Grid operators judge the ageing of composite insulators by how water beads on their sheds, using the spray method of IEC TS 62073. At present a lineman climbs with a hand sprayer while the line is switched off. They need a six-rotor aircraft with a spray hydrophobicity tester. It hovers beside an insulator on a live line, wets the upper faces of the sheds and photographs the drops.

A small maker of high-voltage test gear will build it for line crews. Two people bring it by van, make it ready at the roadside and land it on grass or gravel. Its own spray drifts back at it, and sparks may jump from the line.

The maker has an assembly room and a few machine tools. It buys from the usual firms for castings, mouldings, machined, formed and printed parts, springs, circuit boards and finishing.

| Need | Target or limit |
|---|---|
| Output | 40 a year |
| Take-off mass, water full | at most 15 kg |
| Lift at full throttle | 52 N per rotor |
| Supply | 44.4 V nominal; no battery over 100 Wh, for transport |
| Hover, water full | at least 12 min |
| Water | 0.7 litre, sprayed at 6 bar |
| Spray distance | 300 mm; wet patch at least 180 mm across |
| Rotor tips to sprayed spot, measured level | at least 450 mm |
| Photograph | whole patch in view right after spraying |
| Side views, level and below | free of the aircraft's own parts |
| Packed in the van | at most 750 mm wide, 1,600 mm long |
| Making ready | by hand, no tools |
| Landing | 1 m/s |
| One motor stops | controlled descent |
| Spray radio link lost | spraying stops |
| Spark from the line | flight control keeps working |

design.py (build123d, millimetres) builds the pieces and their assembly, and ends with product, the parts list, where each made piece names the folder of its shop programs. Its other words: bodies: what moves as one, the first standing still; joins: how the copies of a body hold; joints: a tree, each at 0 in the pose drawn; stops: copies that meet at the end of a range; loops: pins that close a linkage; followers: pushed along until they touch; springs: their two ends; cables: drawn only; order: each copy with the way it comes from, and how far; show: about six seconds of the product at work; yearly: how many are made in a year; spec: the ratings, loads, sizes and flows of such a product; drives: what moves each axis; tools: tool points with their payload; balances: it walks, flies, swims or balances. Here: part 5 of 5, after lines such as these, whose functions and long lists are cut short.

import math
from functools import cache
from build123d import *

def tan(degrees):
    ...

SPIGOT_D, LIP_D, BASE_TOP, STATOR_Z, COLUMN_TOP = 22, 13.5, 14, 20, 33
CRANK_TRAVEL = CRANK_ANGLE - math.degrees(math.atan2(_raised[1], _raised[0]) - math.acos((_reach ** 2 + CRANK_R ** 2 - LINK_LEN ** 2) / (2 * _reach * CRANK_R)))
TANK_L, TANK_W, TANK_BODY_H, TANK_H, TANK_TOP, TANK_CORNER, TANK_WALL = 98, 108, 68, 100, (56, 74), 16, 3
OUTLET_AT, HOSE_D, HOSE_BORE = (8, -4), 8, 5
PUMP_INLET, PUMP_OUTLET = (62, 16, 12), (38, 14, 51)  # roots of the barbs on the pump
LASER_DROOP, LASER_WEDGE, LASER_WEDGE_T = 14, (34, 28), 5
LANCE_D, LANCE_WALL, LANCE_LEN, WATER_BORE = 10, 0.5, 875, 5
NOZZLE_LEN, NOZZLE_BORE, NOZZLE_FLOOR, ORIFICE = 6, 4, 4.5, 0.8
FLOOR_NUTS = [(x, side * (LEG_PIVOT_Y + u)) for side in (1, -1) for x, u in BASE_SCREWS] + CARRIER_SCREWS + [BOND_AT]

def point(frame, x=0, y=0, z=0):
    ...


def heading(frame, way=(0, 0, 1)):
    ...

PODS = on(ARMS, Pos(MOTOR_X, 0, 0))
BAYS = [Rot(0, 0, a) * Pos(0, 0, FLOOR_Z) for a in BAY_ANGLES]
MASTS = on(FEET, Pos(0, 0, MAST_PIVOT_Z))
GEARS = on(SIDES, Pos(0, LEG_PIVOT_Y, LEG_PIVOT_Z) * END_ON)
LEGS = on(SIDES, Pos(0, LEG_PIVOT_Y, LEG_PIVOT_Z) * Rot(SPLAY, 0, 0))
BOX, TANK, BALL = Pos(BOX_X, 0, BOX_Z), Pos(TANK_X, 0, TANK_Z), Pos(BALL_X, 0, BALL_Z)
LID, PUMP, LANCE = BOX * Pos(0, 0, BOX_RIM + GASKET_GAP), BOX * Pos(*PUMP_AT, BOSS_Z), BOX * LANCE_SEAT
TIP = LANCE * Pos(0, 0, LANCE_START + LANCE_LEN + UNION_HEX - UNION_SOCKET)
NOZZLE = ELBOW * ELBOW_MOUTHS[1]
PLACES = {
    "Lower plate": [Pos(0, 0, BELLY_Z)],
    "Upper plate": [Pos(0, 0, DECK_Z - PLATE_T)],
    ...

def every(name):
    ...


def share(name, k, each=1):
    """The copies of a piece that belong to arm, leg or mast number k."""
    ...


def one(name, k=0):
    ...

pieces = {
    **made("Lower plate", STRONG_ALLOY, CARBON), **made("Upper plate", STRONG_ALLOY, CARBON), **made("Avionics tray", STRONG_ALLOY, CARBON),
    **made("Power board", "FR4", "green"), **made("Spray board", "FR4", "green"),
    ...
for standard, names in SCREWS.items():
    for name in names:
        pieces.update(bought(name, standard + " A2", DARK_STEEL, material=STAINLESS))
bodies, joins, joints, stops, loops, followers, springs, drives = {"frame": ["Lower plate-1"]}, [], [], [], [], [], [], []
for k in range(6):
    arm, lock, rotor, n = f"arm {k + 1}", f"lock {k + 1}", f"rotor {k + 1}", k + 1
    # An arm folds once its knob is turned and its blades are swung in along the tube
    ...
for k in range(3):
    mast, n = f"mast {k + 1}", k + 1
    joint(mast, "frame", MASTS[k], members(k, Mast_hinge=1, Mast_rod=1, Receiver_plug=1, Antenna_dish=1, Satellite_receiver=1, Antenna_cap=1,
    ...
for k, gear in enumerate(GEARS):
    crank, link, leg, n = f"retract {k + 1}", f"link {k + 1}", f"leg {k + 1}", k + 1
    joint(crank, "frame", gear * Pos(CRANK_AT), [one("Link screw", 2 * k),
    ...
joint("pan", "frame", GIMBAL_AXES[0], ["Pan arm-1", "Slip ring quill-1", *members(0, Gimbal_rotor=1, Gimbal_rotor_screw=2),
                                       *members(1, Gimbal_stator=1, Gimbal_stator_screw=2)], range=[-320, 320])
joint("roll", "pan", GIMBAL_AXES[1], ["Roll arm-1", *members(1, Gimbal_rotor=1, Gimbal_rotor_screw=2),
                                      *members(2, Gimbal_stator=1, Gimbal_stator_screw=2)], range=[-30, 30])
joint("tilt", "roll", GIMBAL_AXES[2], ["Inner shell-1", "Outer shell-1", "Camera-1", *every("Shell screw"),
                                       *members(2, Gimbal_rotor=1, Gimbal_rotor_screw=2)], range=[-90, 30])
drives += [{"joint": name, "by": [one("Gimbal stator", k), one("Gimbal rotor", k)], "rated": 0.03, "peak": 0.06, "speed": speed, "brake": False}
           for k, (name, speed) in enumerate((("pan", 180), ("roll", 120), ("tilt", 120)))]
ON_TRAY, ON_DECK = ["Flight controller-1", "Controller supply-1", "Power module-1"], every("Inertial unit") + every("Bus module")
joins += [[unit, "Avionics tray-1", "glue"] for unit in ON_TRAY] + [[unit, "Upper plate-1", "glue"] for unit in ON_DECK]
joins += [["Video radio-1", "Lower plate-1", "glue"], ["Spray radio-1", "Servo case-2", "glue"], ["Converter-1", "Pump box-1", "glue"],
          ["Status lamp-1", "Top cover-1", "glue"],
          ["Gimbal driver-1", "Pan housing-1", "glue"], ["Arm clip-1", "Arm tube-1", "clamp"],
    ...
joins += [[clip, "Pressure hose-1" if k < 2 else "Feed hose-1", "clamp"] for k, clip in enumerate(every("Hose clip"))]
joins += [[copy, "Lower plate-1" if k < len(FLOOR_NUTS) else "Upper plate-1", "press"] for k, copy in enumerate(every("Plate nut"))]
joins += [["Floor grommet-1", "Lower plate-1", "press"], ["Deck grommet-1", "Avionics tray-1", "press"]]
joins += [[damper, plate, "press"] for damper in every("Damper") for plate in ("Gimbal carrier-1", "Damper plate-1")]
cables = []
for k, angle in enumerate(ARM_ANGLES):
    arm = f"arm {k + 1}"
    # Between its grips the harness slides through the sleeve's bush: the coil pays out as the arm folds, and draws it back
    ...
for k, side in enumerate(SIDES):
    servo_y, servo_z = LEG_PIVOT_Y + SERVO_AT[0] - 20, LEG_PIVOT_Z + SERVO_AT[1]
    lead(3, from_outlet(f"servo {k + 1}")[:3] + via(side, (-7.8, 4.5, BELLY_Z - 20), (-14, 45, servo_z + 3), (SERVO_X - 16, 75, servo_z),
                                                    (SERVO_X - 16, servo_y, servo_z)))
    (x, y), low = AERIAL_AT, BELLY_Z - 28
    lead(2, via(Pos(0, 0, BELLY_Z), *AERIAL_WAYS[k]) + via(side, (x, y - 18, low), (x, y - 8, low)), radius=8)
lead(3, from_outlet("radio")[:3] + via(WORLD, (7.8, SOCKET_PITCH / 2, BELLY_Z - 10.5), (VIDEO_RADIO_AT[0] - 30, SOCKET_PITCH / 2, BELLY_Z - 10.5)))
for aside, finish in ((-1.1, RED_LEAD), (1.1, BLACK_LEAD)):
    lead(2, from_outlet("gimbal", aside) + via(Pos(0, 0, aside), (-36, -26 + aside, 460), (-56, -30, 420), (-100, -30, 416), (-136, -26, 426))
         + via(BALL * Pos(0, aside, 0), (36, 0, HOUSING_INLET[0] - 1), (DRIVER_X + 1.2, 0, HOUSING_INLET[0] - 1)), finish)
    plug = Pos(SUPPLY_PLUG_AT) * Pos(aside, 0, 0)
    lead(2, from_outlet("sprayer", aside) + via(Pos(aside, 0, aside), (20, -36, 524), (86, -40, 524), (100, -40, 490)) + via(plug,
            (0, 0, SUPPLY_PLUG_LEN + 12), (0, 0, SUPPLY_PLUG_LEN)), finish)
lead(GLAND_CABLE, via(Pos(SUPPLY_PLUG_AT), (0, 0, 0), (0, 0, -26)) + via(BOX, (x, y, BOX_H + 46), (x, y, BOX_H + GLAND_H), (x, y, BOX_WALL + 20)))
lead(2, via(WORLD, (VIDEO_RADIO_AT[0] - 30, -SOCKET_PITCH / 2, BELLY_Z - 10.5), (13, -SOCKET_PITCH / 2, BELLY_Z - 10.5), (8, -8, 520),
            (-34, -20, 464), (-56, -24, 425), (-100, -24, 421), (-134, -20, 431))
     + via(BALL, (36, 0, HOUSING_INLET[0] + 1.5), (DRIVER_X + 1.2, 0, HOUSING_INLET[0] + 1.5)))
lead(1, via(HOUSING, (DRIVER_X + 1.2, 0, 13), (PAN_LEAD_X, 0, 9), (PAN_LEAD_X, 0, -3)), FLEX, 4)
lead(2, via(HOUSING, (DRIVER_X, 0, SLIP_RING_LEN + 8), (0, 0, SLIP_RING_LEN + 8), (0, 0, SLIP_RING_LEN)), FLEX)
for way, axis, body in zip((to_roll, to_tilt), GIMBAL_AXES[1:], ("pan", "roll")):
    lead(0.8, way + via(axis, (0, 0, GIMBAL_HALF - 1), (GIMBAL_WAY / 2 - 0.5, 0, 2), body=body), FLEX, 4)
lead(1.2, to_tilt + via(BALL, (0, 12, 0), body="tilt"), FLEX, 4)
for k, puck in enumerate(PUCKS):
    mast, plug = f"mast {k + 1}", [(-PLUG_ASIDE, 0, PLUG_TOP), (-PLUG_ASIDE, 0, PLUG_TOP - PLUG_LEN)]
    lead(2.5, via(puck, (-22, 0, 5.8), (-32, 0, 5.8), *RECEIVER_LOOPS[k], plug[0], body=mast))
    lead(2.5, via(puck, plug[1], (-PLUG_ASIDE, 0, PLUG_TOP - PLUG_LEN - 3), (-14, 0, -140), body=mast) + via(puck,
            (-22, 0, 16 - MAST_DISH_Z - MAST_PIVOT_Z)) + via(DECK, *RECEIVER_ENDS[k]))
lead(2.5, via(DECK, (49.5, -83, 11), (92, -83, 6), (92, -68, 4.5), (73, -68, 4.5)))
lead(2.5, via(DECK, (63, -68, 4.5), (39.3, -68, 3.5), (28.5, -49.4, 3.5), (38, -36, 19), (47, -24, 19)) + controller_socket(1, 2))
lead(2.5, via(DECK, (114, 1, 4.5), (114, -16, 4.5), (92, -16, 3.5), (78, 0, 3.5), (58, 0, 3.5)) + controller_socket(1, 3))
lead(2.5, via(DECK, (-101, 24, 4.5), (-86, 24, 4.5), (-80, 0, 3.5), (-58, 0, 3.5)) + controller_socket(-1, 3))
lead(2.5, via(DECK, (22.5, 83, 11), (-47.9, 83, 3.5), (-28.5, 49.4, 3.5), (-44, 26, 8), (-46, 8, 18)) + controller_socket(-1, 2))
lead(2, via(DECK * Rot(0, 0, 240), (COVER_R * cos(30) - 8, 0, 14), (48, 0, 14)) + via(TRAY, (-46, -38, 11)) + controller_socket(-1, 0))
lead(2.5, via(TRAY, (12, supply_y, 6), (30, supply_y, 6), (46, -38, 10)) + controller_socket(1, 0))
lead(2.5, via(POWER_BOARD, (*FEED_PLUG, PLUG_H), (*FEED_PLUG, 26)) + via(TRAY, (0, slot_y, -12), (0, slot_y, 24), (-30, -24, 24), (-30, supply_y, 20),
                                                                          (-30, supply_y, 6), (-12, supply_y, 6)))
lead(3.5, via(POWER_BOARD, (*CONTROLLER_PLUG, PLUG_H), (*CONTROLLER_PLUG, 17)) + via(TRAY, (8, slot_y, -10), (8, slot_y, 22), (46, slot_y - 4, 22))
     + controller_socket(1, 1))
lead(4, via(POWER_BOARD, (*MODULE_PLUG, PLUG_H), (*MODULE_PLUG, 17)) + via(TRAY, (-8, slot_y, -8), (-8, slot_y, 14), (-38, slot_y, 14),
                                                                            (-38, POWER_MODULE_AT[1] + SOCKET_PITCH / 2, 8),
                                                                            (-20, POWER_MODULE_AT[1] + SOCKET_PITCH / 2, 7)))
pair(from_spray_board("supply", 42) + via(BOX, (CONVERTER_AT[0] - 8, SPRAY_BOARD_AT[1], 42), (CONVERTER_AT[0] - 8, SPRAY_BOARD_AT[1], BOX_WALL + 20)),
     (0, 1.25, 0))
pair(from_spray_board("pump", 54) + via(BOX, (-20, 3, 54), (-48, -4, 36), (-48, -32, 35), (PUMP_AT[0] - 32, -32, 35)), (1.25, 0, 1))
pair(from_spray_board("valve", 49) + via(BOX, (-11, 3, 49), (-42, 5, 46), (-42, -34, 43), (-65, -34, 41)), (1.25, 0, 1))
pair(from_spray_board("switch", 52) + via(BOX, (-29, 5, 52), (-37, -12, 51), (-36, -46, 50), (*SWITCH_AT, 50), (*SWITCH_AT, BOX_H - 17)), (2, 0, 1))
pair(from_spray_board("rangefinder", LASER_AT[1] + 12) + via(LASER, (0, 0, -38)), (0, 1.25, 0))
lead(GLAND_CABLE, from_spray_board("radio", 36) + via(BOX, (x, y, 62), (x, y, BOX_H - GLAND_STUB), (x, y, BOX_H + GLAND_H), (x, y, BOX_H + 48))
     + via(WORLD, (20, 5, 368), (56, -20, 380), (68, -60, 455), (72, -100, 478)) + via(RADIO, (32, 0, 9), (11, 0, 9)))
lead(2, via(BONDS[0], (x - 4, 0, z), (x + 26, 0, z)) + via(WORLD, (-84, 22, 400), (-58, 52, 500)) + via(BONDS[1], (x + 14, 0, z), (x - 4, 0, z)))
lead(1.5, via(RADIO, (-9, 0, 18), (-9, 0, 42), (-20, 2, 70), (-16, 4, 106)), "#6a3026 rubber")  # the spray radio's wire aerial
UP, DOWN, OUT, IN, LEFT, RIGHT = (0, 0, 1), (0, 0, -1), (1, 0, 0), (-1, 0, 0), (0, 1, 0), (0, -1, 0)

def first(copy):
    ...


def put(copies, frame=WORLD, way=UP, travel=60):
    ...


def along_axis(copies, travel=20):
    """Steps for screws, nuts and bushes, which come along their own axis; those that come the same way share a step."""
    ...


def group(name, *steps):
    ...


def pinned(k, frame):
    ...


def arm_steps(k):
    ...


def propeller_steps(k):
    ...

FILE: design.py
def gear_steps(k):
    n, gear, leg = k + 1, GEARS[k], LEGS[k]
    return [
        group(f"skid {n}", first(f"Skid tee-{n}"), put(f"Skid tube-{n}", leg, OUT, 320), *along_axis([f"Skid screw-{n}"]),
              put(one("Skid cap", 2 * k), leg, IN, 35), put(one("Skid cap", 2 * k + 1), leg, OUT, 35)),
        group(f"ring {n}", first(f"Spring ring-{n}"), *along_axis([f"Ring pin-{n}"], 15)),
        group(f"leg {n}", first(f"Leg knuckle-{n}"), *along_axis(share("Pivot bush", 6 + k, 2), 15), put(f"Leg tube-{n}", leg, DOWN, 45),
              *along_axis([f"Knuckle screw-{n}"]),
              put(f"@ring {n}", leg, DOWN, 280), put(f"@skid {n}", leg, DOWN, 50),
              *along_axis([f"Tee bolt-{n}"], 45), *along_axis([f"Tee nut-{n}"]),
              *along_axis([f"Leg clamp screw-{n}"])),
        group(f"crank {n}", first(f"Crank shaft-{n}"), put(f"Crank-{n}", gear, DOWN, 25), *along_axis([f"Cross pin-{n}"], 22)),
        group(f"cheek {n}", first(f"Spring cheek-{n}"), put(one("Crank bush", 2 * k + 1), gear, DOWN, 10), *along_axis([f"Spring post-{n}"])),
        group(f"gear {n}", first(f"Servo cheek-{n}"), put(f"Stop pin-{n}", gear, UP, 10), put(one("Crank bush", 2 * k), gear, UP, 10),
              put(f"@crank {n}", gear, UP, 15), put(f"@leg {n}", gear, (0, -1, 0), 60), put(f"Retract link-{n}", gear, UP, 30),
              *along_axis(share("Link screw", k, 2), 35), put(f"@cheek {n}", gear, UP, 20), *pinned(6 + k, gear),
              put(f"Retract base-{n}", travel=10), *along_axis(share("Cheek screw", k, 4)), put(share("Servo spacer", k, 4), gear, DOWN, 10),
              put([f"Servo case-{n}", f"Servo output-{n}"], gear, DOWN, 25), *along_axis(share("Servo screw", k, 4), 50),
              put(f"Leg spring-{n}", leg, LEFT, 30))]


def mast_steps(k):
    n = k + 1
    return [group(f"mast {n}", first(f"Mast hinge-{n}"), put(f"Mast collar-{n}", travel=25), put(f"Mast rod-{n}", travel=25),
                  put(f"Antenna dish-{n}", travel=20),
                  put(f"Satellite receiver-{n}", travel=10),
                  put(f"Antenna cap-{n}", travel=15), *along_axis(share("Antenna screw", k, 2)), put(f"Receiver plug-{n}", way=IN, travel=40)),
            put(f"Mast foot-{n}"), *along_axis(share("Mast foot screw", k, 2), 30), put(f"@mast {n}", travel=20),
            put(f"Mast disc spring-{n}", MASTS[k], OUT, 15),
            *along_axis([f"Mast pivot screw-{n}"], 18), *along_axis([f"Mast nut-{n}"], 8)]


def gimbal_motor(k):
    return [one("Gimbal stator", k), one("Gimbal rotor", k)]


order = [
    *[step for k in range(6) for step in arm_steps(k)],
    *[step for k in range(2) for step in gear_steps(k)],
    group("board", first("Power board-1"), put(every("Battery socket"), travel=10)),
    group("cover", first("Top cover-1"), put("Status lamp-1", PLACES["Status lamp"][0], OUT, 15)),
    group("ball", first("Inner shell-1"), put(gimbal_motor(2), way=LEFT, travel=20), *along_axis(share("Gimbal rotor screw", 2, 2), 25),
          put("Camera-1", way=RIGHT, travel=25),
          put("Outer shell-1", way=RIGHT, travel=25), *along_axis(every("Shell screw"), 35)),
    group("gimbal", first("Pan housing-1"), put(gimbal_motor(0), way=DOWN, travel=20), *along_axis(share("Gimbal stator screw", 0, 2), 55),
          put(["Slip ring-1", "Slip ring quill-1"], travel=70), put("Gimbal driver-1", travel=50),
          put("Damper plate-1", travel=10), *along_axis(every("Housing screw")), put("Pan arm-1", way=DOWN, travel=15),
          *along_axis(share("Gimbal rotor screw", 0, 2)),
          put(gimbal_motor(1), way=IN, travel=90), *along_axis(share("Gimbal stator screw", 1, 2)), put("Roll arm-1", way=IN, travel=80),
          *along_axis(share("Gimbal rotor screw", 1, 2)),
          put("@ball", way=RIGHT, travel=70), *along_axis(share("Gimbal stator screw", 2, 2)), put(every("Damper"), travel=10),
          put("Gimbal carrier-1", travel=15)),
    group("holder", first("Lance holder-1"), put("Lance seal-1", LANCE, DOWN, 15)),

    group("lid", first("Box lid-1"), put("Toggle switch-1", way=DOWN, travel=25), put("Switch nut-1", travel=18), put(every("Cable gland"), travel=12),
          *along_axis(every("Gland nut"))),
    group("hose", first("Pressure hose-1"), put("Hose clip-1", way=OUT, travel=12), put("Hose clip-2", LANCE, UP, 12)),
    group("pump", first("Pump-1"), put("@hose", way=IN, travel=20), put("Solenoid valve-1", way=IN, travel=20), put("Hose clip-3", way=OUT, travel=15)),
    group("box", first("Pump box-1"), {"put": ["Rangefinder-1"], "path": [[6, 0, 6 * tan(LASER_DROOP)], [0, 0, 60]]}, *along_axis(every("Rangefinder screw")),
          put("@pump", travel=70),
          *along_axis(every("Pump screw"), 60), put("@holder", LANCE, UP, 25), put("Bond terminal-1", LANCE, UP, 25),
          *along_axis(every("Holder screw")), put("Spray board-1"),
          *along_axis(every("Spray board screw"), 60),
          put("Converter-1", travel=70), put("Feed hose-1", way=OUT, travel=35), put("Lid gasket-1", travel=10), put("@lid", travel=15),
          *along_axis(every("Box lid screw"), 35),
          put(every("Hanger strap"), travel=10), *along_axis(every("Strap screw"))),
    group("outlet", first("Tank outlet-1"), put("Outlet seal-1", way=DOWN, travel=25)),
    group("tank", first("Tank-1"), {"put": ["@outlet"], "path": [[0, 0, 21], [10, 0, 0], [0, 0, 45], [-OUTLET_AT[0] - 10, -OUTLET_AT[1], 0], [0, 0, 80]]},
          *along_axis(["Outlet nut-1"]), put("Tie bar-1", way=LEFT, travel=145), *along_axis(every("Tank spacer"), 35),
          put("Tank hanger-1", way=LEFT, travel=15), put("Tank hanger-2", way=RIGHT, travel=15), *along_axis(every("Tie nut")),
          put("Cap seal-1", travel=10), put("Tank cap-1", travel=25)),
    group("barrel", first("Nozzle barrel-1"), put("Nozzle seal-1", TIP, UP, 22), put("Nozzle elbow-1", TIP, UP, 22)),
    group("nozzle", first("Nozzle-1"), put("Swirl core-1", NOZZLE, DOWN, 25), put("Nozzle seal-2", NOZZLE, DOWN, 22)),
    group("lance", first("Lance tube-1"), put("Lance tail-1", LANCE, DOWN, 15), put("Union nut-1", LANCE, UP, LANCE_LEN + 20),
          put("Lance union-1", LANCE, UP, 15), put("Lance seal-2", LANCE, DOWN, 12),
          put("Lance seal-3", LANCE, UP, 12), put("@barrel", LANCE, UP, 15), put("@nozzle", NOZZLE, UP, 22)),
    group("deck", first("Upper plate-1"), *along_axis(every("Plate nut")[len(FLOOR_NUTS):], 10)),
    group("tray", first("Avionics tray-1"), put("Deck grommet-1", travel=10), put(ON_TRAY, travel=30)),

    first("Lower plate-1"), put(every("Board standoff"), way=DOWN, travel=15), *along_axis(every("Plate nut")[:len(FLOOR_NUTS)], 10),
    put("Floor grommet-1", travel=10),
    *[put(f"@arm {k + 1}", travel=20) for k in range(6)], *along_axis(every("Belly screw")),
    put("@gear 1", way=DOWN, travel=30), put("@gear 2", way=DOWN, travel=30), *along_axis(every("Base screw"), 100),
    put("@gimbal", way=DOWN, travel=30), *along_axis(every("Carrier screw")), put("Video radio-1", way=DOWN, travel=30),
    put(every("Aerial foot"), way=DOWN, travel=30), put(every("Video aerial"), way=DOWN, travel=30),
    put("Bond terminal-2", way=DOWN, travel=30), *along_axis(["Bond screw-1"]),
    put("@board"), *along_axis(every("Power board screw")), put(every("Battery bay")), put("@deck", travel=20),
    *along_axis(every("Deck screw") + every("Bay screw")),
    put(every("Lock washer"), travel=12), *[put(f"@knob {k + 1}", travel=12) for k in range(6)], *along_axis(every("Knob screw")),
    put("@tray", travel=120), *along_axis(every("Tray screw"), 120), put(ON_DECK, travel=120), *[step for k in range(3) for step in mast_steps(k)],
    {"put": ["@cover"], "path": [[0, 0, 50], [0, 150, 0], [0, 0, 150]]}, *along_axis(every("Cover screw"), 200),
    put(every("Payload rail"), way=OUT, travel=170),
    put(every("Hanger clamp")[0:4:2], way=IN, travel=85), put(every("Hanger clamp")[1:4:2], way=OUT, travel=95),
    put(every("Hanger clamp")[4:], way=OUT, travel=40),
    *[{"put": every("Rail post")[k::2], "path": [[side * 15.5, 0, 0], [0, 0, -10], [side * 100, 0, 0]]} for k, side in enumerate((-1, 1))],
    *along_axis(every("Post screw") + every("Rail screw")), *along_axis(every("Rail plug"), 10),
    {"put": ["@box"], "path": [[-18, 0, 0], [0, 0, -150]]}, *along_axis(every("Strap bolt"), 150), *along_axis(every("Strap nut"), 10),
    put("@tank", way=OUT, travel=120), put("Hose clip-4", way=DOWN, travel=12), *along_axis(every("Hanger screw") + every("Hanger clamp screw"), 150),
    put(["Spray radio-1", "Supply plug-1"], way=RIGHT, travel=200), put("@lance", LANCE, UP, 20),
    *[put(one("Battery", k), BAYS[k], OUT, 85) for k in range(6)],
    *[step for k in range(6) for step in propeller_steps(k)],
]


def flying(turns, **more):
    return {**{f"rotor {k + 1}": 360 * turns * (-1) ** k for k in range(6)}, **more}


def legs(angle):
    return {"retract 1": angle, "retract 2": angle}


product = {
    "name": "Hexacopter with spray hydrophobicity tester",
    "yearly": 40,
    "pieces": pieces, "bodies": bodies, "joins": joins, "joints": joints, "stops": stops, "loops": loops, "followers": followers,
    "springs": springs, "drives": drives, "cables": cables, "order": order,
    "balances": True,
    "tools": [{"on": "Nozzle-1", "at": point(NOZZLE, z=NOZZLE_LEN), "payload_kg": 0},
              {"on": "Tank-1", "at": point(TANK, z=TANK_BODY_H / 2), "payload_kg": 0.75}],
    "show": [{"move": flying(2), "light": True, "seconds": 1, "steady": True},
             {"move": flying(6, **legs(CRANK_TRAVEL)), "seconds": 1.5, "steady": True},
             {"move": flying(9, pan=-50, tilt=-60, roll=12), "seconds": 1, "steady": True},
             {"move": flying(12, pan=50, tilt=-20, roll=-12), "seconds": 1, "steady": True},
             {"move": flying(16, pan=0, tilt=0, roll=0, **legs(0)), "seconds": 1.5, "steady": True}],
    # Mass, an estimate: 11.5 kg of aircraft, 2.19 kg of dry sprayer and 0.26 kg of camera
    "spec": {"grams": 13950, "volts": 44.4,
             "loads": [{"on": "Motor base-1", "newtons": 52, "way": heading(PODS[0]), "at": point(PODS[0], z=BASE_TOP)}, {"in": "Lance tube-1", "bar": 6}],
             "flows": [{"of": "water", "bar": 6, "in": point(PUMP * Pos(PUMP_OUTLET), x=-6), "out": point(NOZZLE, z=NOZZLE_LEN - 0.5), "bore": 0.5}]},
}
